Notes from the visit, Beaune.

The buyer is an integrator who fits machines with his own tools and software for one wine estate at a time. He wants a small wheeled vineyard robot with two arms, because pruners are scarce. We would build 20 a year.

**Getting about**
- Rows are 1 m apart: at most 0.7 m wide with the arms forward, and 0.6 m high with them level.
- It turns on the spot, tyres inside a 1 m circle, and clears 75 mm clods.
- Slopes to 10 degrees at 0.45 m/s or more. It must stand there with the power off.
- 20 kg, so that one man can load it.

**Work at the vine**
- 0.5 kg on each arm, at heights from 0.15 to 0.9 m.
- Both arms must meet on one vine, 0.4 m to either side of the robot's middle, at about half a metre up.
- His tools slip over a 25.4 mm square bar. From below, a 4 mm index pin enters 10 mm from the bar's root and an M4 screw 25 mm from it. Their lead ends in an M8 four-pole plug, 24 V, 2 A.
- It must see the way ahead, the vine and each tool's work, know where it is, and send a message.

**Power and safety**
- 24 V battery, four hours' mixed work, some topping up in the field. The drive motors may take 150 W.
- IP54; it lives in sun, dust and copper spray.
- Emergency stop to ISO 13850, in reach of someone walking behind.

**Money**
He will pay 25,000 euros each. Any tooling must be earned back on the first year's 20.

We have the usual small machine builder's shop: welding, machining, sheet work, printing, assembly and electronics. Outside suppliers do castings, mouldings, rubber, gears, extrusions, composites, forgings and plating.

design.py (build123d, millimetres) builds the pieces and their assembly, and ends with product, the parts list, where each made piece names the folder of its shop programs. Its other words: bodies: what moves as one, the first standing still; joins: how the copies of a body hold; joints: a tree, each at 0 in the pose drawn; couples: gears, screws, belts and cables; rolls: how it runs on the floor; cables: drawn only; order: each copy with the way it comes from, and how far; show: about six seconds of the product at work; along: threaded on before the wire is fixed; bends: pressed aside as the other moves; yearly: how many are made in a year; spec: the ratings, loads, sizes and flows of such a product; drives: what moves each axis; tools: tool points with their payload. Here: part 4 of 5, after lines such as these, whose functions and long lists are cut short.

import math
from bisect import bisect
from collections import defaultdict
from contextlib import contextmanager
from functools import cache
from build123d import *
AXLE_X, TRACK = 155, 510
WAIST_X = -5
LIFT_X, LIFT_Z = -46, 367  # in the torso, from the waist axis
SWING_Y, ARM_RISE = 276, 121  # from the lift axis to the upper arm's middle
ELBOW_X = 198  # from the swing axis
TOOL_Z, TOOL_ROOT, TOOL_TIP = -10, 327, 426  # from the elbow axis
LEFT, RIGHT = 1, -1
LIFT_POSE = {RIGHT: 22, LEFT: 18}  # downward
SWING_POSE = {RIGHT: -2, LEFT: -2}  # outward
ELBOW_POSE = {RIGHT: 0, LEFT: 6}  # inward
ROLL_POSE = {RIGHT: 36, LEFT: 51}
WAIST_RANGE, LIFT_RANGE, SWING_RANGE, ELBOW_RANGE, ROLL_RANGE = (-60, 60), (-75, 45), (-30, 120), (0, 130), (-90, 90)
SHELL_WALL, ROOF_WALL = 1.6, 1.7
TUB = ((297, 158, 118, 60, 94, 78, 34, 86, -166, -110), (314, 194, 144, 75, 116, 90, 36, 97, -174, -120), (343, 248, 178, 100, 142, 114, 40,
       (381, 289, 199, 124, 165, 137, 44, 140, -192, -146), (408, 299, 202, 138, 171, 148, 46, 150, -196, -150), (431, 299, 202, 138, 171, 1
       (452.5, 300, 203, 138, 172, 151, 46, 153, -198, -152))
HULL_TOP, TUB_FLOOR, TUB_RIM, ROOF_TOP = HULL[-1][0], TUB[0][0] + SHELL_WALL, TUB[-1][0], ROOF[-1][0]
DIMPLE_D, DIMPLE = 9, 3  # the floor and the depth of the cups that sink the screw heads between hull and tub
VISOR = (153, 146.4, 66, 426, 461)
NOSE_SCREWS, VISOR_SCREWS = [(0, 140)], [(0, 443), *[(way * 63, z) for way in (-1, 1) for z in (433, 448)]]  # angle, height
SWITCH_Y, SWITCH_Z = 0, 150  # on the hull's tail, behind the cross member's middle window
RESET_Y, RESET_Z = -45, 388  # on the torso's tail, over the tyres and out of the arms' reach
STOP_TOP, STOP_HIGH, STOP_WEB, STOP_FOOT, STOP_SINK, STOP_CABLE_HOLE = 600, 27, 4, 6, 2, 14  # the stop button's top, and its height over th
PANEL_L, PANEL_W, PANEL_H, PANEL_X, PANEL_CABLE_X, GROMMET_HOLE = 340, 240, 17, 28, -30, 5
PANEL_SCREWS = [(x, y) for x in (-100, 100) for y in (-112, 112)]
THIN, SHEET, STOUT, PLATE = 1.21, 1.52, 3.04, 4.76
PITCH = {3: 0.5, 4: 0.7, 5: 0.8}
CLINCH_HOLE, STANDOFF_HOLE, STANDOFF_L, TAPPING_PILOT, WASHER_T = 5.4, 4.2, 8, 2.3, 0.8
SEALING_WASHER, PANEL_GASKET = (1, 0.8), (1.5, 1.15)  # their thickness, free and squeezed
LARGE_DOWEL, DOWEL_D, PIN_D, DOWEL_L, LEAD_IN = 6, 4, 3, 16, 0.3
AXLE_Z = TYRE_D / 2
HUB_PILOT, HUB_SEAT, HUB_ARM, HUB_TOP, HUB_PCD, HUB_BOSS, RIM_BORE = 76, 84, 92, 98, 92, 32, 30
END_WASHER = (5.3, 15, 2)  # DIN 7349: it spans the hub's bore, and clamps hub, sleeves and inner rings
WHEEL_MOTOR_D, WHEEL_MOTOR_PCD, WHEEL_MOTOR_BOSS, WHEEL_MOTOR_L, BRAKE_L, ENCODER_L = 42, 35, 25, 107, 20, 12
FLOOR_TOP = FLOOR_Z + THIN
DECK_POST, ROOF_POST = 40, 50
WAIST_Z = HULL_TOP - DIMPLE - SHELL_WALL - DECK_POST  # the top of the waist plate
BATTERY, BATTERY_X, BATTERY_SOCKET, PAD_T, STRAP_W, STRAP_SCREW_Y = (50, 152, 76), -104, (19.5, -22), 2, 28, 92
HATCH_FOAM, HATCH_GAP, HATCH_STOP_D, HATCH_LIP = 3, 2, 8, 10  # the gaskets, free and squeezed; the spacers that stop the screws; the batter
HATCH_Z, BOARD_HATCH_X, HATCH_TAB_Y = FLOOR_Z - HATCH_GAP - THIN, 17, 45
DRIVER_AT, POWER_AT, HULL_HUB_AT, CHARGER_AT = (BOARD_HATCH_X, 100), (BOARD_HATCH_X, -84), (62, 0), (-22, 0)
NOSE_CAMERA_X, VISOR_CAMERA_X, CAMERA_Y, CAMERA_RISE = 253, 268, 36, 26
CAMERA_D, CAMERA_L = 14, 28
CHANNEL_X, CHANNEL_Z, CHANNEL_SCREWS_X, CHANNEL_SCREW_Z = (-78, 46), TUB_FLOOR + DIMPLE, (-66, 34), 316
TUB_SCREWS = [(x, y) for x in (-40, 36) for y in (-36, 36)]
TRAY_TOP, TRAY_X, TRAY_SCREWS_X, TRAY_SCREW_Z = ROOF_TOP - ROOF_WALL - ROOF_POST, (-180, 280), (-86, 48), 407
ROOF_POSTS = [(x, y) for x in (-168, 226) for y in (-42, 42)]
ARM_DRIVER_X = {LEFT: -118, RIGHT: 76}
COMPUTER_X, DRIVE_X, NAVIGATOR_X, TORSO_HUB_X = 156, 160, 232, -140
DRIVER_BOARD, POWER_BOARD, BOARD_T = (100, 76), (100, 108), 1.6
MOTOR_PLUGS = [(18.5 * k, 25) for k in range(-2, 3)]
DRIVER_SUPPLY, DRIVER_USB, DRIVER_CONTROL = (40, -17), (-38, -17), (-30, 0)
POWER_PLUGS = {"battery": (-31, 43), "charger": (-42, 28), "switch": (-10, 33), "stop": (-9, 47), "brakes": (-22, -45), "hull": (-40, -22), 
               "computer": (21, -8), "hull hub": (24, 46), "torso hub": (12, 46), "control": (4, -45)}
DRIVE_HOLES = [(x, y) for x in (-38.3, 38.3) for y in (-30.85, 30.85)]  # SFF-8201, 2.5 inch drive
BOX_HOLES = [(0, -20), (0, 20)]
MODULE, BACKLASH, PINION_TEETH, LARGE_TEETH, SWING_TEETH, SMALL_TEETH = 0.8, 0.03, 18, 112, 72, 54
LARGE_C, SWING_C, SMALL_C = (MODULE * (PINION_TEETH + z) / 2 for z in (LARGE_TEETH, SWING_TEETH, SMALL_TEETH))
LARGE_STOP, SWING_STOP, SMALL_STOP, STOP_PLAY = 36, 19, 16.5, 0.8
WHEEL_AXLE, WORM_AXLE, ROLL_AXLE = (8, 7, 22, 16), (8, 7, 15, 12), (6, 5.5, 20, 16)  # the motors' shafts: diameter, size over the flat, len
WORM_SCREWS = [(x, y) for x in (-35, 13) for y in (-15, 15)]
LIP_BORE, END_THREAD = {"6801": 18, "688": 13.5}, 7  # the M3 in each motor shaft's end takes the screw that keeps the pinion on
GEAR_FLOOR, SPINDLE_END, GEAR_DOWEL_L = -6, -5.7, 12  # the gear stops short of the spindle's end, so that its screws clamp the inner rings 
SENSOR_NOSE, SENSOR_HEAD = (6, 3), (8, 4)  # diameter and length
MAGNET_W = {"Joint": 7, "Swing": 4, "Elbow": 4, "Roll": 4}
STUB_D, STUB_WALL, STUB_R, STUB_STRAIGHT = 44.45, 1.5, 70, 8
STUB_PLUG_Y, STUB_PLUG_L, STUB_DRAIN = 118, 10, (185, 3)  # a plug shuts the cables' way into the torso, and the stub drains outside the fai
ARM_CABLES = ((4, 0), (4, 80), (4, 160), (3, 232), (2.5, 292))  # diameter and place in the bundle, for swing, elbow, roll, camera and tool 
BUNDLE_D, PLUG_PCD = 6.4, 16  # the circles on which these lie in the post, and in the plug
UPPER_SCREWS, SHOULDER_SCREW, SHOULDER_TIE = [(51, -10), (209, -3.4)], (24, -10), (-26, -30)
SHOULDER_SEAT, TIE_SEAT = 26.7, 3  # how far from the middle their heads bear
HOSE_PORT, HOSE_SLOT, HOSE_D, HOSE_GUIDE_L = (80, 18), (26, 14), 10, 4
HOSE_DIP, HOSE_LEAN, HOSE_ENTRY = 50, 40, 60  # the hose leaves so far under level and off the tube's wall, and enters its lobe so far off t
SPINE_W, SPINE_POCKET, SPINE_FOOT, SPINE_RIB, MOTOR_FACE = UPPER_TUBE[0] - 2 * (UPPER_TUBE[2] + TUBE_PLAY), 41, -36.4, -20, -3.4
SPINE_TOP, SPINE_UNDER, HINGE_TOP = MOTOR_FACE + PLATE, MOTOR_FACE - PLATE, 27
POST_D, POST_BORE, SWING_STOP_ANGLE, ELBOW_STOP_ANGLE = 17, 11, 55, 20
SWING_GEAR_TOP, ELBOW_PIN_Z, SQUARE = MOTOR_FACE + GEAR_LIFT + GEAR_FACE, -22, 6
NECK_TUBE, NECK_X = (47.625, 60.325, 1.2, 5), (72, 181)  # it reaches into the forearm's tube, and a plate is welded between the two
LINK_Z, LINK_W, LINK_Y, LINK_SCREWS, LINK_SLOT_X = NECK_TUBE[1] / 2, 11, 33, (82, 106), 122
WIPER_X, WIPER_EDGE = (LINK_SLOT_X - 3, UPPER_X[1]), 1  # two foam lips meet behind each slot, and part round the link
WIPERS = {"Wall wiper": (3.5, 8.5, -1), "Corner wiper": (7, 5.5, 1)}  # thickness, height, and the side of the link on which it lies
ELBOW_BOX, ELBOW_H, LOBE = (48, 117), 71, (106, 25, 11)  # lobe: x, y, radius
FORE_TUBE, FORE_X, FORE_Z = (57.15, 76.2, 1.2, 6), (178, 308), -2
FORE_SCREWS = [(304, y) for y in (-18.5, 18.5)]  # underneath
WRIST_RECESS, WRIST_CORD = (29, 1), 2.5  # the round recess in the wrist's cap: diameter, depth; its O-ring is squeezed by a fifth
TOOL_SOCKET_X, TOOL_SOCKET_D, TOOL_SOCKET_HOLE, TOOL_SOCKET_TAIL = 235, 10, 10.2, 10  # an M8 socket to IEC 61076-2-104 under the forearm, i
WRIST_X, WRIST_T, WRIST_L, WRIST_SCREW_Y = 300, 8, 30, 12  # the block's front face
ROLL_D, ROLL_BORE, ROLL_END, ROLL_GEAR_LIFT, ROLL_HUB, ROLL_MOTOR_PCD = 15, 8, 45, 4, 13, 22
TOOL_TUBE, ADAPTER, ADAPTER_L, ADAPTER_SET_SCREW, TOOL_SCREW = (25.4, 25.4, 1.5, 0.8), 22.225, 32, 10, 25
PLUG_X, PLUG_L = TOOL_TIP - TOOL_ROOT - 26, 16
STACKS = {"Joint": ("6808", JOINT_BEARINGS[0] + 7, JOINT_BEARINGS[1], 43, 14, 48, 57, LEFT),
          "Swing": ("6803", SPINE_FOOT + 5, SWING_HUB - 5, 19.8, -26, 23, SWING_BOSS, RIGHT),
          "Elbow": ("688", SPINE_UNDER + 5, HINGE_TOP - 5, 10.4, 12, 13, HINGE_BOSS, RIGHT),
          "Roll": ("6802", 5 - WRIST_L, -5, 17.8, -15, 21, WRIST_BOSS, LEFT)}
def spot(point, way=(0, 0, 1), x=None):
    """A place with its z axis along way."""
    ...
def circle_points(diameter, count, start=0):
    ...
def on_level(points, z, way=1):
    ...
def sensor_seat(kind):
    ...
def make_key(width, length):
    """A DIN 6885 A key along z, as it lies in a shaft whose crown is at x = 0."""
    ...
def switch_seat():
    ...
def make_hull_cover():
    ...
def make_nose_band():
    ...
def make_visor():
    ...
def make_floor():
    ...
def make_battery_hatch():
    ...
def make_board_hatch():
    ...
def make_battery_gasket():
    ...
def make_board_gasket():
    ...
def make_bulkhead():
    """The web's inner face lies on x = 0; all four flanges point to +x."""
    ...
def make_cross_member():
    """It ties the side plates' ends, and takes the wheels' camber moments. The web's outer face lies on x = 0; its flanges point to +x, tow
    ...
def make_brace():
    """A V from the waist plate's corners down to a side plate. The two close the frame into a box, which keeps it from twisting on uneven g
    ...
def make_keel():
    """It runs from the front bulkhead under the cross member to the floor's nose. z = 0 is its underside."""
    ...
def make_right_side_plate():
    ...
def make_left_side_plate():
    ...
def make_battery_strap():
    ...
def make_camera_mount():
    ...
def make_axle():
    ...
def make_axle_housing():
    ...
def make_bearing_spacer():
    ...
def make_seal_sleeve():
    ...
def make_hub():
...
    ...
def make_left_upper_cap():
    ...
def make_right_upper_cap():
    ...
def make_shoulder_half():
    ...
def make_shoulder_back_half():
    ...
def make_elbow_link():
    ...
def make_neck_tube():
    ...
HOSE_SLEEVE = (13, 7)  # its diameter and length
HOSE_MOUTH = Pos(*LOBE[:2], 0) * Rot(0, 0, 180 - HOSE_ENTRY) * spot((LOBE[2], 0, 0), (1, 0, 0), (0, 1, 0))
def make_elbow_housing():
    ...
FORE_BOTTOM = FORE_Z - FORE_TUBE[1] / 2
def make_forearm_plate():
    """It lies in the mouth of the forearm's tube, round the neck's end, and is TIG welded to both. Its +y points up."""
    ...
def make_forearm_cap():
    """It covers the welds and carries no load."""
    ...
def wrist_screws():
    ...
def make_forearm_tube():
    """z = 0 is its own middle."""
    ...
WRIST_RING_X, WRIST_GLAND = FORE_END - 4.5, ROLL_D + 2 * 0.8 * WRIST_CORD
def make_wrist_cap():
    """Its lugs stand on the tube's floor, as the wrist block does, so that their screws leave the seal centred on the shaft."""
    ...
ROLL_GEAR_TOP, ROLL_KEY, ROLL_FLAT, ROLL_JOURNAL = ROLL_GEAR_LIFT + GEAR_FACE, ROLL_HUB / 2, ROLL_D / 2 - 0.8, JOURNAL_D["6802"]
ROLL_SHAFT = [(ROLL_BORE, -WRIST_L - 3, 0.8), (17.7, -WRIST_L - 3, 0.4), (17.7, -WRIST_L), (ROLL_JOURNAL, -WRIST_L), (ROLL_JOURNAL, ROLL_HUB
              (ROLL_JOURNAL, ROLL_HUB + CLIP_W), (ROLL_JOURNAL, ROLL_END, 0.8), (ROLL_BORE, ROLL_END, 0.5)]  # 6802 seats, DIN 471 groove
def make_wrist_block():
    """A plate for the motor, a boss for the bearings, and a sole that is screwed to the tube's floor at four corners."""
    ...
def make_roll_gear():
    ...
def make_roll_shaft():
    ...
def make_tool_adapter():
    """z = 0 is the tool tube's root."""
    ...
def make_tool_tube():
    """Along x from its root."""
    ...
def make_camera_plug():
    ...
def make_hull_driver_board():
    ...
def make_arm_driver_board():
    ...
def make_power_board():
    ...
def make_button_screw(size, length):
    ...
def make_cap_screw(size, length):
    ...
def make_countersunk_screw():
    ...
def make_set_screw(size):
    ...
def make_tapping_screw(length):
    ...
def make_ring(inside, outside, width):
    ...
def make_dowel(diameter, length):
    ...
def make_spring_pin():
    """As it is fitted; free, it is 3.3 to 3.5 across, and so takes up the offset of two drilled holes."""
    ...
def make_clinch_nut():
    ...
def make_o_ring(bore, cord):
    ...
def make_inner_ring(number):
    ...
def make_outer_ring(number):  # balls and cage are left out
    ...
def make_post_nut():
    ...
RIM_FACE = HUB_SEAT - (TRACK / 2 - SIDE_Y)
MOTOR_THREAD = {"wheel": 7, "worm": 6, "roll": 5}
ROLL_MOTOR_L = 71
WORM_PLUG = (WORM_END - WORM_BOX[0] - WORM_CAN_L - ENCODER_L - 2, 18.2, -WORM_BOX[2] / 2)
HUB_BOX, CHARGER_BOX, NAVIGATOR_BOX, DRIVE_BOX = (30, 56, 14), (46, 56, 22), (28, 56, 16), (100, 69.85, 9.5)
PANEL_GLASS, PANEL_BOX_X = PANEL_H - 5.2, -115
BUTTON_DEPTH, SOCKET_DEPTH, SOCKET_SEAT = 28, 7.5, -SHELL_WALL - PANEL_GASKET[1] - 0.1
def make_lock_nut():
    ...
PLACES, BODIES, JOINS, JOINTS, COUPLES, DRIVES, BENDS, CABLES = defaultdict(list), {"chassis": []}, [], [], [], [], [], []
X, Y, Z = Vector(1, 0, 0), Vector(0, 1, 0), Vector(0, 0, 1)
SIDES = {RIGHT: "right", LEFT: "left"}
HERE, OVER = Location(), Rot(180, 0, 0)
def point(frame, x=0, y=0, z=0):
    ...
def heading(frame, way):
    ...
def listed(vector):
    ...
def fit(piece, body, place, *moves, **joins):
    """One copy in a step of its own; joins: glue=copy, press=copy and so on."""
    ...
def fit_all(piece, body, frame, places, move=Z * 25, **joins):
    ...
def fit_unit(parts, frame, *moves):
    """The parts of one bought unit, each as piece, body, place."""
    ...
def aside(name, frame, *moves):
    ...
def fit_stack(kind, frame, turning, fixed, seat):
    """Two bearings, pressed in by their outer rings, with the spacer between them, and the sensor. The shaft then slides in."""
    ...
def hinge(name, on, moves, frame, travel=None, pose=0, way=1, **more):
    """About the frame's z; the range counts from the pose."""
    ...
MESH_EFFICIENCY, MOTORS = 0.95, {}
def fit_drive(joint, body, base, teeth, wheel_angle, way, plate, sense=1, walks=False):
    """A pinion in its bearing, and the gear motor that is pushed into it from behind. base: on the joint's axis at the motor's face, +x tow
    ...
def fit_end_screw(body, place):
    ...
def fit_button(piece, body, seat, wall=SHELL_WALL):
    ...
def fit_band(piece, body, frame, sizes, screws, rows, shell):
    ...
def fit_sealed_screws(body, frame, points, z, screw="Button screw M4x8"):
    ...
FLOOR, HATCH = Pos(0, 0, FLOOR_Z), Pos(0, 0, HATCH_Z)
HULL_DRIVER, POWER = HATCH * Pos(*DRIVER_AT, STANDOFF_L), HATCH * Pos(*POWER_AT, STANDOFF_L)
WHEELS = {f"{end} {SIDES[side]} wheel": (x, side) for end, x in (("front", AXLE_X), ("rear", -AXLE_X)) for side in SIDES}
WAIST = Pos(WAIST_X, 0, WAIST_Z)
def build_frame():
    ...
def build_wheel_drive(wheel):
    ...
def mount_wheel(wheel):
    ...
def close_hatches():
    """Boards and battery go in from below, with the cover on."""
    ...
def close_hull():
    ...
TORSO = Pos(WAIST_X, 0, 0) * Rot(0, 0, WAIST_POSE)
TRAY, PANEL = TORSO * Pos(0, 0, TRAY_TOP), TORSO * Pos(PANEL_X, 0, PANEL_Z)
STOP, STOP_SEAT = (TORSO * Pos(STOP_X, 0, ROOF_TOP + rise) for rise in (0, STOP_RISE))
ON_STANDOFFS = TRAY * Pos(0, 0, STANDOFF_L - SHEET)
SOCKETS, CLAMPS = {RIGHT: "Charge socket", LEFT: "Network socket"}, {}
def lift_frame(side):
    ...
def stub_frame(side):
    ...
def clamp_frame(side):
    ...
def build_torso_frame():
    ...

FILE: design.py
def build_torso():
    with aside("torso", TORSO, Z * 30):
        tub = fit("Torso tub", "torso", TORSO)
        for side, socket in SOCKETS.items():
            seat = TORSO * socket_seat(side) * Pos(0, 0, SOCKET_SEAT)
            fit("Panel gasket", "torso", seat, Z * -10)
            JOINS.append([*fit_unit([(socket + " shell", "torso", seat), (socket + " insert", "torso", seat)], seat, Z * -20), "press"])
            fit("Socket nut", "torso", seat * Pos(0, 0, -SOCKET_SEAT), Z * 15)
        fit_band("Visor", "torso", TORSO, VISOR, VISOR_SCREWS, TUB, tub)
        fit_button("Reset button", "torso", TORSO * reset_seat())
        with aside("torso frame", TORSO, Z * 170):
            build_torso_frame()
        fit_all("Button screw M4x8", "torso", TORSO, on_level(TUB_SCREWS, TUB[0][0] + DIMPLE, -1))
        fit("Roof seal", "torso", TORSO, Z * 30, glue=tub)
    fit_all("Cap screw M4x10", "torso", TORSO, on_level(NECK_SCREWS, CHANNEL_Z + STOUT))


def close_roof():
    with aside("roof", TORSO, Z * 30):
        fit("Roof", "torso", TORSO)
        fit("Grommet", "torso", PANEL * Pos(PANEL_CABLE_X, 0, 0), Z * 15)
        with aside("panel", PANEL, Z * 30):
            frame, glass, cells = fit_unit([(piece, "torso", PANEL) for piece in ("Panel frame", "Panel glass", "Panel cells")], PANEL)
            JOINS.extend([[glass, frame, "glue"], [cells, glass, "glue"]])
            fit("Panel seal", "torso", PANEL, Z * -15, glue=frame)
        fit_all("Button screw M4x8", "torso", PANEL, on_level(PANEL_SCREWS, -ROOF_WALL, -1))
    with aside("stop", STOP, Z * 30):
        fit("Stop post", "torso", STOP, glue="Roof-1")  # on a bead of silicone
        fit_button("Stop button", "torso", STOP_SEAT, STOP_WEB)
    fit_sealed_screws("torso", TORSO, ROOF_POSTS[2:], ROOF_TOP)
    fit_sealed_screws("torso", TORSO, ROOF_POSTS[:2], ROOF_TOP + STOP_FOOT - STOP_SINK, "Cap screw M4x12")


# ---------------------------------------------------------------- arms
def upper_frame(side, swing=None):
    return stub_frame(side) * Pos(0, side * SWING_Y, ARM_RISE) * Rot(0, 0, side * (SWING_POSE[side] if swing is None else swing))


def fore_frame(side):
    return upper_frame(side) * Pos(ELBOW_X, 0, 0) * Rot(0, 0, -side * ELBOW_POSE[side])


def neck_frame(side):
    """The forearm's frame with +y toward the torso."""
    return fore_frame(side) * (OVER if side == LEFT else HERE)


def wrist_frame(side):
    return fore_frame(side) * spot((WRIST_X, 0, TOOL_Z), X, Z)


def tool_frame(side):
    return fore_frame(side) * Pos(TOOL_ROOT, 0, TOOL_Z) * Rot(ROLL_POSE[side], 0, 0)


def build_upper_arm(side):
    name, frame = SIDES[side], upper_frame(side)
    stub, arm, fore, elbow = name + " stub", name + " upper arm", name + " forearm", frame * Pos(ELBOW_X, 0, 0)
    gear_turn, swing_turn = side * (sum(ELBOW_RANGE) / 2 - ELBOW_STOP_ANGLE - ELBOW_POSE[side]), side * (sum(SWING_RANGE) / 2 - SWING_POSE[side]) + SWING_STOP_ANGLE
    post, elbow_gear = frame * Rot(0, 0, swing_turn + 180), elbow * Rot(0, 0, gear_turn)
    with aside(stub, stub_frame(side), Y * side * 100):
        tube = fit("Stub", stub, stub_frame(side) * Rot(0, 0, 90 - 90 * side))
        swing_post = fit("Swing post", stub, post, Z * 20, weld=tube)
        fit("Stub plug", stub, stub_frame(side) * spot((0, side * (STUB_PLUG_Y + STUB_PLUG_L / 2) - STUB_PLUG_L / 2, 0), Y, X), Z * -45 * side, glue=tube)  # silicone seals its rim and its cables
        with aside(name + " fairing", TORSO, Y * side * -90):
            fit(f"{name.title()} fairing", "torso", TORSO, glue="Torso tub-1")
            fit("Stub O-ring", "torso", TORSO * spot((LIFT_X, side * STUB_RING_Y, LIFT_Z), Y * side), Z * 15)
    fit("Cap screw M5x16", stub, clamp_frame(side) * CLAMP_SCREW, Z * 25)
    fit("Button screw M5x8", stub, clamp_frame(side) * CLAMP_LOCK, Z * 15)
    JOINS.append([CLAMPS[side], tube, "clamp"])
    with aside(arm, frame, Z * 70):
        spine = fit("Arm spine", arm, frame)
        fit_stack("Swing", frame, stub, arm, spine)
        spacer = fit_stack("Elbow", elbow, fore, arm, spine)
        fit("Stop dowel", arm, frame * Pos(*SWING_DOWEL[0], -DOWEL_L / 2), Z * 20, press=spine)
        fit("Stop dowel", arm, frame * Pos(*elbow_stop(side), SPINE_TOP - DOWEL_L), Z * -20, press=spine)
        elbow_mesh = fit_drive(name + " elbow", arm, elbow * Pos(0, 0, MOTOR_FACE) * Rot(0, 0, 180), SMALL_TEETH, gear_turn - 180, -1, spine, -side)
        swing_mesh = fit_drive(name + " swing", arm, frame * Pos(0, 0, MOTOR_FACE), SWING_TEETH, swing_turn, 1, spine, side, True)
        shaft = fit("Elbow shaft", fore, elbow_gear * Rot(0, 0, 45), Z * 70, glue=spacer)
        elbow_mesh.append(fit("Elbow gear", fore, elbow_gear, Z * -35, glue=shaft))  # retaining compound takes up its play, and shares the torque with the pin
        fit("Cross pin", fore, elbow_gear * Rot(0, 0, 45) * spot((-8, 0, ELBOW_PIN_Z), X, Z), Z * 35, press=shaft)
        fit("Gear case", arm, frame * Pos(0, 0, SPINE_UNDER), Z * -30, glue=spine)  # on a bead of silicone
        links = {}
        for z, way in ((LINK_Z, 1), (-LINK_Z - STOUT, -1)):
            links[-side * way] = fit("Elbow link", fore, neck_frame(side) * Pos(0, 0, z), Z * 10 * way, press=shaft)
            fit_end_screw(fore, neck_frame(side) * on_level([(0, 0)], way * (LINK_Z + STOUT), way)[0])
        with aside(name + " upper tube", frame, X * -250):
            box = fit(f"{name.title()} upper tube", arm, frame)
            for piece in WIPERS:
                for way in (-1, 1):
                    place = Pos(sum(WIPER_X) / 2, 0, 0) * Rot(0, 90 - 90 * way, 0) * Rot(0, 0, 90 + 90 * side)
                    BENDS.append([fit(piece, arm, frame * place, heading(place.inverse(), X * 110), glue=box), links[way]])
        fit("Hose guide", arm, frame * hose_port(side), Z * 10, glue=box)
        fit("Upper collar", arm, frame, X * -90)
        fit(f"{name.title()} upper cap", arm, frame, X * 24, Y * side * 80)
        fit_all("Button screw M3x6", arm, frame, side_places(UPPER_SCREWS[:1], SLEEVE_Y))
        fit_all("Button screw M3x8", arm, frame, side_places(UPPER_SCREWS[1:], SLEEVE_Y), Z * 12)
    for turn in (0, 180):
        fit("Key 5x3x12", stub, post * Rot(0, 0, turn) * Pos(POST_D / 2, 0, SWING_KEY), X * 2.2, Z * 25)
    swing_mesh.append(fit("Swing gear", stub, post, Z * 24))
    fit("Post nut", stub, post * Pos(0, 0, SWING_GEAR_TOP), Z * 15)  # it clamps gear, inner rings and spacer
    fit("Post bush", stub, post * Pos(0, 0, POST_TOP), Z * 15, press=swing_post)  # the bushes' gripping ribs are not drawn
    half = fit("Shoulder half", arm, frame, Y * 45)
    fit("Shoulder back half", arm, frame, Y * -45, glue=half)  # a bead of silicone seals the lapped seam, and the play round the tube
    fit_all("Button screw M3x6", arm, frame, side_places([SHOULDER_SCREW], SHOULDER_SEAT))
    fit_all("Tapping screw 2.9x9.5", arm, frame, side_places([SHOULDER_TIE], TIE_SEAT, [LEFT]), Z * 45)
    hinge(name + " swing", stub, arm, frame, SWING_RANGE, SWING_POSE[side], side, after={name + " lift": -45 - LIFT_POSE[side]})  # raised, the arm swings in over the roof
    hinge(name + " elbow", arm, fore, elbow, ELBOW_RANGE, ELBOW_POSE[side], -side, after={name + " swing": 90 - SWING_POSE[side]})  # swung out, it folds beside the torso


def build_wrist(side):
    name, frame = SIDES[side], wrist_frame(side)
    fore, tool, turning = name + " forearm", name + " tool", frame * Rot(0, 0, ROLL_POSE[side])
    block = fit("Wrist block", fore, frame)
    spacer = fit_stack("Roll", frame, tool, fore, block)
    fit("Stop dowel", fore, frame * Pos(-SMALL_STOP, 0, -WRIST_T), Z * 20, press=block)
    mesh = fit_drive(name + " roll", fore, frame * Pos(0, 0, -WRIST_T), SMALL_TEETH, ROLL_POSE[side], 1, block)
    shaft = fit("Roll shaft", tool, turning, Z * -135, glue=spacer)
    fit("Key 5x3x12", tool, turning * Pos(ROLL_D / 2, 0, ROLL_KEY), X * 6, Z * 50)
    mesh.append(fit("Roll gear", tool, turning, Z * 55))
    fit("Roll circlip", tool, turning * Pos(0, 0, ROLL_HUB), Z * 45, snap=shaft)
    fit("Roll bush", tool, turning * Pos(0, 0, ROLL_SHAFT[0][1]) * OVER, Z * 65, press=shaft)
    hinge(name + " roll", fore, tool, frame, ROLL_RANGE, ROLL_POSE[side])

def build_forearm(side):
    name, frame, neck, root = SIDES[side], fore_frame(side), neck_frame(side), tool_frame(side)
    fore, tool = name + " forearm", name + " tool"
    with aside(fore, neck, Y * -60):
        box = fit("Forearm tube", fore, frame * Pos(0, 0, FORE_Z))
        plate = fit("Forearm plate", fore, frame * spot((FORE_X[0], 0, 0), X, Y), Z * -15, weld=box)
        tube = fit("Neck tube", fore, neck, X * -15, weld=plate)
        for x in LINK_SCREWS[::-1]:
            for way in (-1, 1):
                fit("Clinch nut", fore, neck * on_level([(x, 0)], way * (LINK_Z - NECK_TUBE[2]), -way)[0], Z * 5, X * -45, press=tube)
        seat = frame * on_level([(TOOL_SOCKET_X, 0)], FORE_BOTTOM + FORE_TUBE[2], -1)[0]
        fit("Tool socket", fore, seat, Z * -12, X * 90, glue=box)  # bedded in sealant
        fit("Tool socket nut", fore, seat * Pos(0, 0, FORE_TUBE[2]), Z * 15)
        with aside(name + " wrist", frame, X * 110):
            build_wrist(side)
        fit_all("Button screw M3x6", fore, frame, on_level(wrist_screws(), FORE_BOTTOM, -1))
        with aside(name + " wrist cap", frame, X * 55):
            fit("Wrist cap", fore, frame)
            fit("Wrist O-ring", fore, frame * spot((WRIST_RING_X, 0, TOOL_Z), X), Z * 10)
        fit_all("Tapping screw 2.9x9.5", fore, frame, on_level(FORE_SCREWS, FORE_BOTTOM, -1))
        fit("Forearm cap", fore, frame, X * -115, glue=box)
        housing = fit("Elbow housing", fore, neck, X * -55)
        fit("Hose sleeve", fore, neck * HOSE_MOUTH * Pos(0, 0, -HOSE_SLEEVE[1]), Z * 12, glue=housing)
        with aside(tool, root, X * 30):
            adapter = fit("Tool adapter", tool, root * spot((0, 0, 0), X, Z))
            fit("Cable bush", tool, root * spot((ADAPTER_L, 0, 0), X, Z), Z * 15, press=adapter)
            tube = fit("Tool tube", tool, root, X * 45, glue=adapter)  # with epoxy
            mouth = root * spot((PLUG_X, 0, 0), X, Z)
            plug = fit("Camera plug", tool, mouth, Z * 35, glue=tube)
            fit("Camera", tool, mouth * Pos(0, 0, PLUG_L + 1 - CAMERA_L), Z * 45, glue=plug)
        fit("Set screw M4x4", tool, root * Pos(ADAPTER_SET_SCREW, 0, ROLL_FLAT + 4), Z * 15)
    for way in (-1, 1):
        fit_all("Button screw M4x8", fore, neck, on_level([(x, 0) for x in LINK_SCREWS], way * (LINK_Z + STOUT), way))


build_frame()
for wheel_name in WHEELS:
    build_wheel_drive(wheel_name)
close_hull()
close_hatches()
build_torso()
for arm_side in SIDES:
    build_upper_arm(arm_side)
    build_forearm(arm_side)
close_roof()
TYRES = [mount_wheel(wheel_name) for wheel_name in WHEELS]


def cable(diameter, *legs, finish="black rubber"):
    """legs: a body, a frame and corners in it. Corners are rounded to 3.3 diameters, or to a fourth number; between two whose number is 0 it hangs free."""
    corners = [(body, point(frame, *corner[:3]), (*corner, 3.3 * diameter)[3]) for body, frame, *own in legs for corner in own]
    ways = [(b[1] - a[1]).normalized() for a, b in zip(corners, corners[1:])]
    through, free = [], False
    for (body, at, radius), before, after in zip(corners, [ways[0], *ways], [*ways, ways[-1]]):
        if not radius:
            before = after = after if free else before
            free = not free
        cut = radius * math.tan(math.radians(before.get_angle(after)) / 2)
        through += [[body, listed(at - before * cut), listed(before)], [body, listed(at + after * cut), listed(after)]] if cut > 1 else [[body, listed(at), listed((before + after).normalized())]]
    CABLES.append({"d": diameter, "finish": finish, "through": through})


def from_plug(body, board, plug, rise):
    return body, board, (*plug, BOARD_T), (*plug, rise)


def back(leg):
    return *leg[:2], *leg[:1:-1]


def low(*corners):
    return "chassis", HERE, *corners


def high(*corners):
    return "torso", TORSO, *corners


def to_wheel_motor(wheel, y, z):
    x, side = WHEELS[wheel]
    return low((x, side * y, z), (x, side * y, AXLE_Z + WHEEL_MOTOR_D / 2 - 3))


def to_worm_plug(body, joint, *offsets):
    return body, MOTORS[joint] * Pos(WORM_PLUG), *offsets


def sensor_lead(body, joint, frame, kind, *corners, reach=-18):
    """From a joint's angle sensor to its motor's plug, where it takes the cable's seventh core."""
    seat = frame * sensor_seat(kind)
    cable(1.6, (body, seat, (0, 0, SENSOR_HEAD[1])), (body, frame, *corners), to_worm_plug(body, joint, (0, 0, reach), (0, 0, math.copysign(3, reach))))


def up_the_waist(k, foot, head):
    """The k-th of eight cables in the waist's bore."""
    x, y = circle_points(17, 8)[k]
    frame = Pos(WAIST_X + x, y, 0)
    return ("chassis", frame, (0, 0, foot), (0, 0, WAIST_Z - 20)), ("torso", frame, (0, 0, CHANNEL_Z + 8), (0, 0, head))


def to_port(x, z, reach=22):
    """Into the computer's row of sockets."""
    return "torso", ON_STANDOFFS * Pos(COMPUTER_X + x, 42.5, z), (0, reach, 0), (0, 0, 0)


def to_torso_hub(x, y, drop):
    return "torso", TRAY * Pos(TORSO_HUB_X + x, y, -SHEET - HUB_BOX[2]), (0, 0, -drop), (0, 0, 0)


def to_case(at, box, x, y, z):
    return low((at[0] + x, at[1] + y, z), (at[0] + x, at[1] + y, HATCH_Z + THIN + box[2]))


def to_button(body, seat, reach=16):
    return body, seat, (0, 0, -BUTTON_DEPTH - reach), (0, 0, PANEL_GASKET[1] - BUTTON_DEPTH)


def wire_hull():
    def power(plug, z):
        return from_plug("chassis", POWER, POWER_PLUGS[plug], z - POWER.position.Z)

    def driver(plug, z):
        return from_plug("chassis", HULL_DRIVER, plug, z - HULL_DRIVER.position.Z)

    socket = HATCH * Pos(BATTERY_X + BATTERY_SOCKET[0], BATTERY_SOCKET[1], THIN + BATTERY[2] + 3)
    cable(6, power("battery", socket.position.Z + 20), ("chassis", socket, (0, 0, 20), (0, 0, 0)), finish="red rubber")
    cable(4, power("charger", 150), to_case(CHARGER_AT, CHARGER_BOX, -10, -18, 150))
    cable(5, power("hull", 160), low((10, -70, 160)), back(driver(DRIVER_SUPPLY, 160)), finish="red rubber")
    cable(4, power("control", 154), low((40, -60, 154), (30, 60, 154)), back(driver(DRIVER_CONTROL, 154)))
    cable(3, power("hull hub", 142), to_case(HULL_HUB_AT, HUB_BOX, -6, -20, 142), finish="red rubber")
    cable(3, power("switch", 196), low((-54, -76, 196), (-130, -76, 196), (-150, -20, 176), (-160, SWITCH_Y, SWITCH_Z)), to_button("chassis", switch_seat()))
    for wheel, z, via in (("rear right wheel", 182, [(-54, -92), (-135, -92)]), ("rear left wheel", 176, [(-40, -60), (-40, 96), (-135, 96)]), ("front right wheel", 168, [(92, -100)]),
                          ("front left wheel", 172, [(60, -60), (92, 12)])):
        cable(3, power("brakes", z), low(*[(*corner, z) for corner in via]), to_wheel_motor(wheel, 40, z))
    for plug, wheel, y, z, via in ((0, "rear right wheel", 49, 198, [(-40, 20), (-90, 10)]), (1, "rear left wheel", 49, 182, [(-54, 104), (-AXLE_X, 104)]), (3, "front left wheel", 60, 172, []),
                                   (4, "front right wheel", 60, 180, [(75, 10)])):
        cable(5, driver(MOTOR_PLUGS[plug], z), low(*[(*corner, z) for corner in via]), to_wheel_motor(wheel, y, z))
    cable(4, driver(MOTOR_PLUGS[2], 200), low((60, WORM_PLUG[1], 200)), to_worm_plug("chassis", "waist", (0, 0, 64), (0, 0, 3)))
    sensor_lead("chassis", "waist", WAIST, "Joint", (0, 40, 14), (60, 32, 14), (140, 32, 14))
    cable(3, driver(DRIVER_USB, 140), to_case(HULL_HUB_AT, HUB_BOX, -6, 20, 140))
    for side in SIDES:
        z = FLOOR_TOP + CAMERA_RISE
        cable(3, low((NOSE_CAMERA_X + 3 - CAMERA_L / 2, side * CAMERA_Y, z), (220, side * CAMERA_Y, z), (200, side * 8, z), (100, side * 12, z + 3)), to_case(HULL_HUB_AT, HUB_BOX, 8, side * 8, z + 3))
    for k, side, z in ((4, LEFT, 186), (7, RIGHT, 192)):
        cable(5, power(SIDES[side] + " arm", z), *up_the_waist(k, z, TRAY_TOP + 29), back(from_plug("torso", ON_STANDOFFS * arm_driver_place(side), DRIVER_SUPPLY, 29 + SHEET - STANDOFF_L)), finish="red rubber")
    cable(4, power("computer", 200), *up_the_waist(0, 200, TRAY_TOP + 33), back(from_plug("torso", ON_STANDOFFS, (COMPUTER_X - 22, -20), 33 + SHEET - STANDOFF_L)), finish="red rubber")
    cable(4, power("torso hub", 168), *up_the_waist(2, 168, LIFT_Z - 22), to_torso_hub(8, 0, 40), finish="red rubber")
    cable(4, back(to_case(HULL_HUB_AT, HUB_BOX, -6, 0, 165)), *up_the_waist(1, 165, 404), high((14, 12, 432), (30, 58, 446), (COMPUTER_X - 20, 74, 442)), to_port(3, 5, 32))
    cable(5, power("stop", 180), *up_the_waist(3, 180, LIFT_Z - 34), high((-110, -10, LIFT_Z - 30), (STOP_X, 2, LIFT_Z - 22)), to_button("torso", STOP_SEAT * Pos(0, 2, 0), 22))
    cable(3, back(to_case(CHARGER_AT, CHARGER_BOX, 0, 16, 160)), *up_the_waist(5, 195, LIFT_Z + 30),
          ("torso", PANEL, (PANEL_CABLE_X, 0, -30), (PANEL_CABLE_X, 0, PANEL_GLASS - 1.6), (PANEL_BOX_X + 25, 0, PANEL_GLASS - 1.6)))
    cable(4, back(to_case(CHARGER_AT, CHARGER_BOX, 14, -14, 175)), *up_the_waist(6, 205, 332), high((8, -36, 332), (8, -72, 332), (70, -78, 332)), back(from_socket(RIGHT)))


def from_socket(side):
    return "torso", TORSO * socket_seat(side) * Pos(0, 0, SOCKET_SEAT - SOCKET_DEPTH), (0, 0, 0), (0, 0, -14)


def wire_torso():
    z = TRAY_TOP + CAMERA_RISE
    cable(4, from_socket(LEFT), high((140, 100, 372)), to_port(18, 9))
    cable(3, high((DRIVE_X - DRIVE_BOX[0] / 2, 0, 409), (80, 0, 409), (50, -22, 400), (-100, -22, 390)), to_torso_hub(0, -8, 14))
    cable(3, high((NAVIGATOR_X - NAVIGATOR_BOX[0] / 2, 10, 428), (200, 10, 428), (200, 66, 428), (200, 66, 394), (160, 22, 394), (-100, 22, 390)), to_torso_hub(0, 8, 14))
    for side, x, over in ((LEFT, -3, 66), (RIGHT, -15, 82)):
        rear = VISOR_CAMERA_X + 3 - CAMERA_L / 2
        cable(3, high((rear, side * CAMERA_Y, z), (rear - 16, side * CAMERA_Y, z), (rear - 20, over, z)), to_port(x, 13, over - 42.5))
    cable(3, back(to_torso_hub(0, 22, 20)), high((-130, 96, 400), (-90, 96, 428)), to_port(-21, 5, 54))
    cable(2, back(to_button("torso", STOP_SEAT * Pos(0, -5, 0), 10)), high((STOP_X, -5, RESET_Z + 6)), to_button("torso", TORSO * reset_seat(), 10))
    for side, name in SIDES.items():
        board = ON_STANDOFFS * arm_driver_place(side)
        cable(3, from_plug("torso", board, DRIVER_USB, 17), high((-135, side * 66, 441), (-135, side * 66, 386)), to_torso_hub(-8, side * 20, 15))
        cable(4, from_plug("torso", board, MOTOR_PLUGS[0], 16), high((ARM_DRIVER_X[side] + 25 * side, side * 72, 440), (132, side * 72, 436)), to_worm_plug("torso", name + " lift", (-20, 0, 0), (-4, 0, 0)))
        sensor_lead("torso", name + " lift", lift_frame(side), "Joint", (0, 40, 14), (40, 26, 14), (140, 26, 14))


def through_shoulder(side, number, rise):
    """From the torso's middle through lift spindle, plug, stub and post, to rise over the arm's middle. number: which of the arm's cables."""
    name, ((x, y), (u, v)) = SIDES[side], (circle_points(circle, 1, ARM_CABLES[number][1])[0] for circle in (BUNDLE_D, PLUG_PCD))
    return (high((LIFT_X + x, side * 6, LIFT_Z - y), (LIFT_X + x, side * 34, LIFT_Z - y)),
            (name + " stub", stub_frame(side), (u, side * (STUB_PLUG_Y - 4), -v), (u, side * (STUB_PLUG_Y + STUB_PLUG_L + 4), -v), (x, side * STUB_DRAIN[0], -y),
             (x, side * (SWING_Y + y), -y, STUB_R + y), (x, side * (SWING_Y + y), ARM_RISE - 20)),
            (name + " upper arm", upper_frame(side), (x, side * y, rise)))


def across_elbow(side, x=0, y=0, before=4, after=7):
    """From so far before the hose's guide to so far into its lobe. x, y: a place in the hose."""
    name, way = SIDES[side], heading(hose_port(side) * HOSE_EXIT, Z)
    inward = Vector(*circle_points(2, 1, side * HOSE_ENTRY)[0])
    start = upper_frame(side) * spot(point(hose_port(side) * HOSE_EXIT), way, Z.cross(way))
    end = fore_frame(side) * spot(Vector(LOBE[0], -side * LOBE[1]) - inward * LOBE[2], inward, Z.cross(inward))
    return (name + " upper arm", start, (x, y, -before), (x, y, 14, 0)), (name + " forearm", end, (x, y, -8, 0), (x, y, after))


def wire_arm(side):
    """Five cables pass the post's 11 mm bush; three of them go on through the hose."""
    name, frame, wrist, tool = SIDES[side], upper_frame(side), wrist_frame(side), tool_frame(side)
    arm, fore, (swing, elbow, roll, camera, socket) = name + " upper arm", name + " forearm", (diameter for diameter, _ in ARM_CABLES)

    def from_driver(number, x, z):
        return from_plug("torso", ON_STANDOFFS * arm_driver_place(side), MOTOR_PLUGS[number], z), high((LIFT_X + x, side * 6, ON_STANDOFFS.position.Z + z))

    def to_forearm(x, y):
        return (arm, frame, (45, -side * 12, 31)), *across_elbow(side, x, y, 15, 32)

    cable(swing, *from_driver(1, 3, 16), *through_shoulder(side, 0, 32), (arm, frame, (40, -WORM_PLUG[1], 32), (102, -WORM_PLUG[1], 32)), to_worm_plug(arm, name + " swing", (40, 0, 0), (4, 0, 0)))
    cable(elbow, *from_driver(2, 1, 20), *through_shoulder(side, 1, 32), to_worm_plug(arm, name + " elbow", (0, -8, -19), (0, -8, -3)))
    cable(roll, *from_driver(3, -3, 24), *through_shoulder(side, 2, 33), *to_forearm(0, 2), (fore, wrist, (SMALL_C, 0, -130), (SMALL_C, 0, -WRIST_T - ROLL_MOTOR_L - ENCODER_L)))
    cable(camera, back(to_torso_hub(8, side * 14, 32)), high((LIFT_X - 24, side * 6, LIFT_Z + 2)), *through_shoulder(side, 3, 30), *to_forearm(1.7, -1.4),
          (fore, wrist, (0, 0, -120), (0, 0, -WRIST_L - 10)), (name + " tool", tool, (30, 0, 0), (PLUG_X + PLUG_L + 1 - CAMERA_L, 0, 0)))
    cable(socket, *from_driver(4, 1, 12), *through_shoulder(side, 4, 30), *to_forearm(-1.7, -1.4),
          (fore, fore_frame(side), (FORE_X[0] - 10, 0, TOOL_Z - 7), (TOOL_SOCKET_X, 0, TOOL_Z - 7), (TOOL_SOCKET_X, 0, FORE_BOTTOM + FORE_TUBE[2] + TOOL_SOCKET_TAIL)))
    sensor_lead(arm, name + " swing", frame, "Swing", (0, -28, -26), (14, -22, -26, 20), (100, -22, -26, 40), (126, -WORM_PLUG[1], -32, 20), reach=-12)
    sensor_lead(arm, name + " elbow", frame * Pos(ELBOW_X, 0, 0), "Elbow", (0, -22, 12), (-30, -22, 3.5, 20), (-126, -22, 3.5), reach=9.6)
    cable(1.6, (fore, wrist * sensor_seat("Roll"), (0, 0, SENSOR_HEAD[1]), (0, 0, 10.5)), (fore, wrist, (SMALL_C - 8, 18, -70), (SMALL_C - 6, 6, -104), (SMALL_C - 6, 0, -WRIST_T - ROLL_MOTOR_L - ENCODER_L)))
    cable(HOSE_D, *across_elbow(side), finish="white plastic")


wire_hull()
wire_torso()
for arm_side in SIDES:
    wire_arm(arm_side)


# ================================================================ the pieces
WHITE, BURGUNDY, SMOKE = "#f2f1ec paint", "#6e1426 paint", "#11141c plastic"
ALLOY, HARD_ALLOY, SHEET_ALLOY, TUBE_ALLOY, STAINLESS = "aluminium 6061-T6", "aluminium 7075-T6", "aluminium 5052-H32", "aluminium 6063-T6", "stainless steel 303"
TOUGH_STEEL, GEAR_STEEL = "alloy steel 42CrMo4", "case-hardening steel 16MnCr5"
MADE = {
    ("ASA", "#f2f1ec plastic"): ["Hull cover", "Torso tub", "Roof"],
    ("PC", SMOKE): ["Nose band", "Visor"],
    ("ASA", WHITE): ["Hose guide", "Left fairing", "Right fairing", "Shoulder half", "Shoulder back half", "Upper collar", "Left upper cap", "Right upper cap", "Elbow housing", "Forearm cap", "Wrist cap"],
    ("ASA", "black plastic"): ["Camera mount", "Camera plug", "Gear case"],
    ("ASA", "#f2b800 plastic"): ["Stop post"],
    ("foam", "black rubber"): ["Battery gasket", "Board gasket"],
    (SHEET_ALLOY, "aluminium"): ["Floor", "Bulkhead", "Cross member", "Brace", "Keel", "Battery hatch", "Board hatch", "Battery strap", "Neck channel", "Tray"],
    (ALLOY, "aluminium"): ["Left side plate", "Right side plate", "Waist plate", "Left cheek", "Right cheek", "Axle housing", "Bearing spacer", "Hub", "Joint housing", "Waist spindle", "Lift spindle",
                           "Stub clamp", "Arm spine", "Wrist block", "Roll shaft", "Tool adapter", *[kind + " spacer" for kind in STACKS]],
    ("mild steel S235", WHITE): ["Stub", "Swing post"],
    (HARD_ALLOY, "aluminium"): ["Axle", "Roll gear"],
    (TUBE_ALLOY, BURGUNDY): ["Left upper tube", "Right upper tube", "Neck tube", "Forearm tube"],
    (TUBE_ALLOY, "aluminium"): ["Tool tube"],
    (SHEET_ALLOY, BURGUNDY): ["Forearm plate"],
    (STAINLESS, "stainless steel"): ["Seal sleeve"],
    (TOUGH_STEEL, "zinc steel"): ["Elbow link"],
    (TOUGH_STEEL, "blackened steel"): ["Elbow shaft"],
    (GEAR_STEEL, "blackened steel"): ["Large gear", "Swing gear", "Elbow gear", "Pinion", "Roll pinion"],  # every mesh is packed with lithium EP2 grease
    ("FR4", "green plastic"): ["Hull driver board", "Arm driver board", "Power board"],
}


def bought(name, material, finish, grams, threads=None, **more):
    return {"bought": name, "material": material, "finish": finish, "grams": grams, **({"threads": threads} if threads else {}), **more}


def threads(points, size, z0, z1, male=False, pitch=None):
    return [{"male": male, "d": size, "pitch": pitch or PITCH[size], "from": [round(x, 3), round(y, 3), z0], "to": [round(x, 3), round(y, 3), z1]} for x, y in points]


MIDDLE = [(0, 0)]
# The worm motor has the usual 5840 gearbox's sizes, with its 31 mm motor. All motors are bought with an encoder on the back.
WORM_MOTOR = "worm gear motor 24 V 40 rpm, 3.5 N m, 1.3 A, 58 x 40, shaft 8 mm with M3 in its end, with Hall encoder"
# The wheel motors have the usual 42 mm gearbox's face: a 25 pilot and four M4 on a 35 circle.
BRAKED_MOTOR = "planetary gear motor 42 mm, 24 V 25 W, 100:1, 37 rpm, 5 N m, 1.5 A, with Hall encoder and 24 V spring brake of 0.03 N m"
ROLL_MOTOR = "planetary gear motor 28 mm, 24 V, 60 rpm, 0.6 N m, 0.35 A, shaft 6 x 20 with M3 in its end, with Hall encoder"
WHEEL, SOLAR_PANEL = "pneumatic wheel 270 x 90, studded tyre on a cast rim", "framed solar panel 18 V 10 W, 340 x 240 x 17, with M4 rivet nuts"
THIN_BEARING = "sealed ball bearing 6808-2RS, 40 x 52 x 7"
PANEL_SOCKETS = {"Charge socket": "circular panel socket 16 mm, 2 poles, 7 A, IP67 unmated", "Network socket": "circular panel socket 16 mm, 8 poles, IP67 unmated"}  # neither takes the other's plug
WHEEL_MOTOR_THREADS, BOX_THREADS = threads(circle_points(WHEEL_MOTOR_PCD, 4, 45), 4, 0, -MOTOR_THREAD["wheel"]), threads(BOX_HOLES, 3, 0, 5.5)
# The post nuts, and every machine screw and set screw that has no lock nut, go in with medium threadlocker, which is not listed as a join
BOUGHT = {
    **{f"Button screw {size}": {"bought": f"ISO7380 {size}", "finish": "stainless steel"} for size in ("M3x6", "M3x8", "M3x10", "M3x12", "M4x6", "M4x8", "M4x10", "M5x8")},
    **{f"Cap screw {size}": {"bought": f"ISO4762 {size}", "finish": "stainless steel"} for size in ("M4x10", "M4x12", "M5x16")},
    **{f"Set screw {size}": {"bought": f"ISO4026 {size}"} for size in ("M4x4", "M5x5")},
    "Tapping screw 2.9x9.5": {"bought": "TAPPING 2.9x9.5", "finish": "stainless steel"},
    **{f"Bearing {number} {ring} ring": {"bought": f"BEARING {number}"} for number in ("6001", "6801", "6802", "6803", "688") for ring in ("inner", "outer")},
    "Bearing 6808 inner ring": bought(THIN_BEARING, "bearing steel 100Cr6", "bright steel", 13.3),
    "Bearing 6808 outer ring": bought(THIN_BEARING, "bearing steel 100Cr6", "bright steel", 19.7),
    "Countersunk screw M4x10": {"bought": "ISO10642 M4x10"},
    "Lock nut": {"bought": "ISO10511 M3", "finish": "stainless steel"},
    "Washer": bought("heavy washer DIN 7349 M5, 15 x 2, 200 HV", "steel", "zinc steel", 2.4),
    "Plain washer": {"bought": "ISO7089 M4", "finish": "stainless steel"},
    "Link washer": bought("large washer ISO7093 M3, 9 x 0.8", "stainless steel 304", "stainless steel", 0.35),
    "Sealing washer": bought("EPDM sealing washer 4 x 8 x 1", "rubber EPDM", "white rubber", 0.05),
    "Panel gasket": bought("EPDM sealing washer 16 x 21 x 1.5", "rubber EPDM", "black rubber", 0.25),
    **{piece: bought(f"hardened dowel pin {size} m6 x {DOWEL_L}, steel, ISO 8734", "hardened steel, 60 HRC", "ground steel", grams)
       for piece, size, grams in (("Large stop dowel", LARGE_DOWEL, 3.55), ("Stop dowel", DOWEL_D, 1.58))},
    "Cross pin": bought(f"slotted spring pin ISO 8752 {PIN_D} x {DOWEL_L}, heavy duty, 6.32 kN", "spring steel", "blackened steel", 0.53, flexible=True),
    "Gear dowel": bought(f"hardened dowel pin {PIN_D} m6 x {GEAR_DOWEL_L}, steel, ISO 8734", "hardened steel, 60 HRC", "ground steel", 0.67),
    "Hatch spacer": bought("aluminium spacer 4.3 x 8 x 2", "aluminium", "aluminium", 0.2),
    "Clinch nut": {"bought": "CLINCH M4"},
    "Standoff": {"bought": "STANDOFF M3x8"},
    "Stub O-ring": {"bought": "ORING 44x2"},
    "Wrist O-ring": {"bought": f"ORING {ROLL_D}x{WRIST_CORD}"},
    "Key 5x3x12": bought("round-ended low key 5 x 3 x 12, DIN 6885-3", "steel C45", "bright steel", 1.3),
    "Key 4x4x16": bought("round-ended key 4 x 4 x 16, DIN 6885", "steel C45", "bright steel", 1.9),
    "Post nut": bought("slotted bearing nut KM3, M17 x 1, 28 x 5, DIN 981", "steel", "bright steel", 13, threads(MIDDLE, POST_D, 0, 5, False, 1)),
    **{kind + " magnet": bought(f"sintered NdFeB ring magnet N42H {spacer + 0.1:g} x {outside} x {MAGNET_W[kind]}, nickel plated, magnetised across", "NdFeB", "bright steel",
                                round(0.0075 * math.pi / 4 * (outside**2 - (spacer + 0.1) ** 2) * MAGNET_W[kind], 1)) for kind, (_, _, _, spacer, _, outside, _, _) in STACKS.items()},
    "Angle sensor": bought("absolute magnetic angle sensor, side-shaft, for 30 mT and more, 12 bit, 3.3 V, PWM output, potted with its lead", "PBT-GF30", "black plastic", 1),
    "Roll circlip": bought("shaft circlip DIN 471 15 x 1, groove 14.3 x 1.1", "spring steel", "blackened steel", 0.7, flexible=True),
    "Bore circlip": bought("bore circlip DIN 472 28 x 1.2, groove 29.4 x 1.3", "spring steel", "blackened steel", 1.8, flexible=True),
    "Shaft seal": bought("rotary shaft seal 17 x 28 x 7, type A, nbr", "rubber NBR", "black rubber", 4),
    "Felt ring": bought("greased felt sealing ring 70 x 84 x 6", "felt", "grey felt", 3.5),
    "Hull seal": bought("self-adhesive soft EPDM foam strip 12.7 x 8, 1.8 m", "foam", "white rubber", 18),
    "Roof seal": bought("self-adhesive soft EPDM foam T profile 14 x 4.6, 1.4 m", "foam", "white rubber", 9),
    "Panel seal": bought("self-adhesive soft EPDM foam strip 8 x 3.5, 1.2 m", "foam", "white rubber", 4),
    **{piece: bought(f"self-adhesive soft foam lip seal {high} x {thick}, tapered, with a PE sliding skin, 101 long", "foam", "black rubber", 0.3) for piece, (thick, high, _) in WIPERS.items()},
    "Stub plug": bought("closed-cell EPDM foam duct plug for a 42 bore, 10 long, pierced for five cables", "foam", "black rubber", 2),
    "Grommet": bought("rubber grommet for a 5 mm hole, 5 x 3, 1.5 mm panel", "rubber EPDM", "black rubber", 0.19),
    "Hose sleeve": bought("EPDM sleeve grommet 10 x 13 x 7", "rubber EPDM", "white rubber", 0.4),
    "Cable bush": bought("nylon cable bush, 11 mm hole, 14 long", "PA6", "black plastic", 0.35),
    "Post bush": bought("nylon cable bush, 12 mm hole, 5 long", "PA6", "black plastic", 0.2),
    "Roll bush": bought("nylon cable bush, 8 mm hole", "PA6", "black plastic", 0.13),
    "Rubber washer": bought("self-adhesive rubber washer 3.2 x 9 x 1.5", "rubber EPDM", "black rubber", 0.1),
    "Battery pad": bought("self-adhesive foam strip 28 x 3, 210 long", "foam", "black rubber", 2),
    **{piece: bought(f"male-female hexagon standoff M4 x {length} + 8, 7 across flats, aluminium", "aluminium", "aluminium", round(0.115 * length, 1),
                     threads(MIDDLE, 4, 0, -8, True) + threads(MIDDLE, 4, length, length - 8))
       for piece, length in (("Deck post", DECK_POST), ("Roof post", ROOF_POST))},
    "Tyre": bought(WHEEL, "rubber", "#26231f rubber", 650),
    "Rim": bought(WHEEL, "aluminium A380", "#b9bbbd paint", 350, threads(circle_points(HUB_PCD, 3), 5, RIM_FACE, RIM_FACE - 13)),
    "Braked wheel motor": bought(BRAKED_MOTOR, "steel", "zinc steel", 650, WHEEL_MOTOR_THREADS),
    "Braked wheel motor shaft": bought(BRAKED_MOTOR, "steel", "bright steel", 11),
    "Worm motor": bought(WORM_MOTOR, "zinc", "dark grey paint", 400, threads(WORM_SCREWS, 4, 0, -MOTOR_THREAD["worm"])),
    "Worm motor shaft": bought(WORM_MOTOR, "steel", "bright steel", 18.7, threads(MIDDLE, 3, WORM_AXLE[2], WORM_AXLE[2] - END_THREAD)),
    "Roll motor": bought(ROLL_MOTOR, "steel", "blackened steel", 181, threads(circle_points(ROLL_MOTOR_PCD, 4, 45), 3, 0, -MOTOR_THREAD["roll"])),
    "Roll motor shaft": bought(ROLL_MOTOR, "steel", "bright steel", 5.5, threads(MIDDLE, 3, ROLL_AXLE[2], ROLL_AXLE[2] - END_THREAD)),
    "Battery": bought("lithium-ion battery 24 V 10 Ah, 15 A, with protection board, thermistor and XT60 socket", "PVC", "#24509a plastic", 1150),
    "Solar charger": bought("step-up charge controller, two 12 to 22 V inputs with blocking diodes, 29.4 V 2 A out", "aluminium", "blackened steel", 60, BOX_THREADS),
    "USB hub": bought("self-powered USB 2.0 hub 5 V 4 A, seven ports", "ABS", "black plastic", 22, BOX_THREADS),
    "Navigator": bought("GPS receiver, gyroscope, tilt sensor and GSM radio with built-in aerials, USB 5 V", "ABS", "grey plastic", 35, BOX_THREADS),
    "Hard drive": bought("hard drive 2.5 inch, USB 5 V", "aluminium", "aluminium", 100, threads(DRIVE_HOLES, 3, 0, 5.5)),
    "Computer": bought("single-board computer 85 x 56, 5 V 1 A, six USB ports, Ethernet, heat sink", "FR4", "green plastic", 60),
    "Camera": bought("USB camera module 14 x 28, 5 V, sealed", "aluminium", "black plastic", 10),
    "Panel frame": bought(SOLAR_PANEL, "aluminium", "aluminium", 271, threads(PANEL_SCREWS, 4, 0, 9)),
    "Panel glass": bought(SOLAR_PANEL, "glass", "white", 739),
    "Panel cells": bought(SOLAR_PANEL, "silicon", "#14204a plastic", 41),
    "Stop button": bought("mushroom emergency stop button 16 mm, 2 NC, IP65", "PA6", "red plastic", 16, threads(MIDDLE, 16, 0, -10, True, 1)),
    "Reset button": bought("momentary push button 16 mm, 1 NO, IP65", "stainless steel 304", "stainless steel", 14, threads(MIDDLE, 16, 0, -10, True, 1)),
    "Main switch": bought("latching push switch 16 mm, 36 V 3 A, IP65", "stainless steel 304", "stainless steel", 14, threads(MIDDLE, 16, 0, -10, True, 1)),
    "Panel nut": bought("panel nut M16 x 1", "brass", "nickel", 1.4, threads(MIDDLE, 16, 0, 2, False, 1)),
    **{piece + " shell": bought(name, "zinc", "dark grey paint", 9.6, threads(MIDDLE, 16, 0, 11.5, True, 1)) for piece, name in PANEL_SOCKETS.items()},
    **{piece + " insert": bought(name, "bakelite", "black plastic", 3.2) for piece, name in PANEL_SOCKETS.items()},
    "Tool socket": bought("M8 panel socket, A-coded, 4 poles, 30 V 4 A, IP67 unmated, rear mounting", "brass", "nickel", 4.5, threads(MIDDLE, TOOL_SOCKET_D, 0, 8, True, 0.75)),
    "Tool socket nut": bought("socket nut M10 x 0.75", "brass", "nickel", 1, threads(MIDDLE, TOOL_SOCKET_D, 0, 2.5, False, 0.75)),
    "Socket nut": bought("socket nut M16 x 1", "brass", "dark grey paint", 1.4, threads(MIDDLE, 16, 0, 2, False, 1)),
}


def copies(piece, part):
    return [place * part for place in PLACES[piece]]


if __name__ == "__main__":
    assembly = Compound(children=[
        *copies("Hull cover", make_hull_cover()),  # Hull cover
        *copies("Torso tub", make_torso_tub()),  # Torso tub
        *copies("Roof", make_roof()),  # Roof
        *copies("Nose band", make_nose_band()),  # Nose band
        *copies("Visor", make_visor()),  # Visor

        *copies("Left fairing", make_left_fairing()),  # Left fairing
        *copies("Right fairing", make_right_fairing()),  # Right fairing
        *copies("Shoulder half", make_shoulder_half()),  # Shoulder half
        *copies("Shoulder back half", make_shoulder_back_half()),  # Shoulder back half
        *copies("Upper collar", make_upper_collar()),  # Upper collar
        *copies("Left upper cap", make_left_upper_cap()),  # Left upper cap
        *copies("Right upper cap", make_right_upper_cap()),  # Right upper cap
        *copies("Elbow housing", make_elbow_housing()),  # Elbow housing
        *copies("Forearm cap", make_forearm_cap()),  # Forearm cap
        *copies("Wrist cap", make_wrist_cap()),  # Wrist cap
        *copies("Stop post", make_stop_post()),  # Stop post
        *copies("Camera mount", make_camera_mount()),  # Camera mount
        *copies("Camera plug", make_camera_plug()),  # Camera plug
        *copies("Gear case", make_gear_case()),  # Gear case
        *copies("Hose guide", make_hose_guide()),  # Hose guide
        *copies("Battery gasket", make_battery_gasket()),  # Battery gasket
        *copies("Board gasket", make_board_gasket()),  # Board gasket
        *copies("Floor", make_floor()),  # Floor
        *copies("Bulkhead", make_bulkhead()),  # Bulkhead
        *copies("Cross member", make_cross_member()),  # Cross member
        *copies("Brace", make_brace()),  # Brace
        *copies("Keel", make_keel()),  # Keel
        *copies("Battery hatch", make_battery_hatch()),  # Battery hatch
        *copies("Board hatch", make_board_hatch()),  # Board hatch
        *copies("Battery strap", make_battery_strap()),  # Battery strap
        *copies("Neck channel", make_neck_channel()),  # Neck channel
        *copies("Tray", make_tray()),  # Tray
        *copies("Left side plate", make_left_side_plate()),  # Left side plate
        *copies("Right side plate", make_right_side_plate()),  # Right side plate
        *copies("Waist plate", make_waist_plate()),  # Waist plate
        *copies("Left cheek", make_left_cheek()),  # Left cheek
        *copies("Right cheek", make_right_cheek()),  # Right cheek
        *copies("Axle housing", make_axle_housing()),  # Axle housing
        *copies("Bearing spacer", make_bearing_spacer()),  # Bearing spacer
        *copies("Hub", make_hub()),  # Hub
        *copies("Joint housing", make_joint_housing()),  # Joint housing
        *copies("Waist spindle", make_waist_spindle()),  # Waist spindle
        *copies("Lift spindle", make_lift_spindle()),  # Lift spindle
        *copies("Arm spine", make_arm_spine()),  # Arm spine
        *copies("Stub clamp", make_stub_clamp()),  # Stub clamp
        *copies("Joint spacer", make_joint_spacer()),  # Joint spacer
        *copies("Swing spacer", make_swing_spacer()),  # Swing spacer
        *copies("Elbow spacer", make_elbow_spacer()),  # Elbow spacer
        *copies("Roll spacer", make_roll_spacer()),  # Roll spacer
        *copies("Wrist block", make_wrist_block()),  # Wrist block
        *copies("Roll shaft", make_roll_shaft()),  # Roll shaft
        *copies("Tool adapter", make_tool_adapter()),  # Tool adapter
        *copies("Stub", make_stub()),  # Stub
        *copies("Swing post", make_swing_post()),  # Swing post
        *copies("Axle", make_axle()),  # Axle
        *copies("Large gear", make_large_gear()),  # Large gear
        *copies("Swing gear", make_swing_gear()),  # Swing gear
        *copies("Elbow gear", make_elbow_gear()),  # Elbow gear
        *copies("Roll gear", make_roll_gear()),  # Roll gear
        *copies("Left upper tube", make_left_upper_tube()),  # Left upper tube
        *copies("Right upper tube", make_right_upper_tube()),  # Right upper tube
        *copies("Neck tube", make_neck_tube()),  # Neck tube
        *copies("Forearm plate", make_forearm_plate()),  # Forearm plate
        *copies("Forearm tube", make_forearm_tube()),  # Forearm tube
        *copies("Tool tube", make_tool_tube()),  # Tool tube
        *copies("Seal sleeve", make_seal_sleeve()),  # Seal sleeve
        *copies("Elbow link", make_elbow_link()),  # Elbow link
        *copies("Pinion", make_pinion()),  # Pinion
        *copies("Roll pinion", make_roll_pinion()),  # Roll pinion
        *copies("Elbow shaft", make_elbow_shaft()),  # Elbow shaft
        *copies("Hull driver board", make_hull_driver_board()),  # Hull driver board
        *copies("Arm driver board", make_arm_driver_board()),  # Arm driver board
        *copies("Power board", make_power_board()),  # Power board
        *copies("Button screw M3x6", make_button_screw(3, 6)),  # Button screw M3x6
        *copies("Button screw M3x8", make_button_screw(3, 8)),  # Button screw M3x8
        *copies("Button screw M3x10", make_button_screw(3, 10)),  # Button screw M3x10
        *copies("Button screw M3x12", make_button_screw(3, 12)),  # Button screw M3x12
        *copies("Button screw M4x6", make_button_screw(4, 6)),  # Button screw M4x6
        *copies("Button screw M4x8", make_button_screw(4, 8)),  # Button screw M4x8
        *copies("Button screw M4x10", make_button_screw(4, 10)),  # Button screw M4x10
        *copies("Button screw M5x8", make_button_screw(5, 8)),  # Button screw M5x8
        *copies("Cap screw M4x10", make_cap_screw(4, 10)),  # Cap screw M4x10
        *copies("Cap screw M4x12", make_cap_screw(4, 12)),  # Cap screw M4x12
        *copies("Cap screw M5x16", make_cap_screw(5, 16)),  # Cap screw M5x16
        *copies("Set screw M4x4", make_set_screw(4)),  # Set screw M4x4
        *copies("Set screw M5x5", make_set_screw(5)),  # Set screw M5x5
        *copies("Tapping screw 2.9x9.5", make_tapping_screw(9.5)),  # Tapping screw 2.9x9.5
        *copies("Bearing 6001 inner ring", make_inner_ring("6001")),  # Bearing 6001 inner ring
        *copies("Bearing 6001 outer ring", make_outer_ring("6001")),  # Bearing 6001 outer ring
        *copies("Bearing 6801 inner ring", make_inner_ring("6801")),  # Bearing 6801 inner ring
        *copies("Bearing 6801 outer ring", make_outer_ring("6801")),  # Bearing 6801 outer ring
        *copies("Bearing 6802 inner ring", make_inner_ring("6802")),  # Bearing 6802 inner ring
        *copies("Bearing 6802 outer ring", make_outer_ring("6802")),  # Bearing 6802 outer ring
        *copies("Bearing 6803 inner ring", make_inner_ring("6803")),  # Bearing 6803 inner ring
        *copies("Bearing 6803 outer ring", make_outer_ring("6803")),  # Bearing 6803 outer ring
        *copies("Bearing 688 inner ring", make_inner_ring("688")),  # Bearing 688 inner ring
        *copies("Bearing 688 outer ring", make_outer_ring("688")),  # Bearing 688 outer ring
        *copies("Bearing 6808 inner ring", make_inner_ring("6808")),  # Bearing 6808 inner ring
        *copies("Bearing 6808 outer ring", make_outer_ring("6808")),  # Bearing 6808 outer ring
        *copies("Countersunk screw M4x10", make_countersunk_screw()),  # Countersunk screw M4x10
        *copies("Lock nut", make_lock_nut()),  # Lock nut
        *copies("Washer", make_ring(*END_WASHER)),  # Washer
        *copies("Plain washer", make_ring(4.3, 9, WASHER_T)),  # Plain washer
        *copies("Link washer", make_ring(3.2, 9, WASHER_T)),  # Link washer
        *copies("Sealing washer", make_ring(4, 8, SEALING_WASHER[0])),  # Sealing washer
        *copies("Panel gasket", make_ring(16, 21, PANEL_GASKET[0])),  # Panel gasket
        *copies("Large stop dowel", make_dowel(LARGE_DOWEL, DOWEL_L)),  # Large stop dowel
        *copies("Stop dowel", make_dowel(DOWEL_D, DOWEL_L)),  # Stop dowel
        *copies("Cross pin", make_spring_pin()),  # Cross pin
        *copies("Gear dowel", make_dowel(PIN_D, GEAR_DOWEL_L)),  # Gear dowel
        *copies("Hatch spacer", make_ring(4.3, HATCH_STOP_D, HATCH_GAP)),  # Hatch spacer
        *copies("Clinch nut", make_clinch_nut()),  # Clinch nut
        *copies("Standoff", make_ring(3, STANDOFF_HOLE, STANDOFF_L)),  # Standoff
        *copies("Stub O-ring", make_o_ring(44, 2)),  # Stub O-ring
        *copies("Wrist O-ring", make_o_ring(ROLL_D, WRIST_CORD)),  # Wrist O-ring
        *copies("Key 5x3x12", make_key(KEY_W, KEY_L)),  # Key 5x3x12
        *copies("Key 4x4x16", make_key(4, 16)),  # Key 4x4x16
        *copies("Post nut", make_post_nut()),  # Post nut
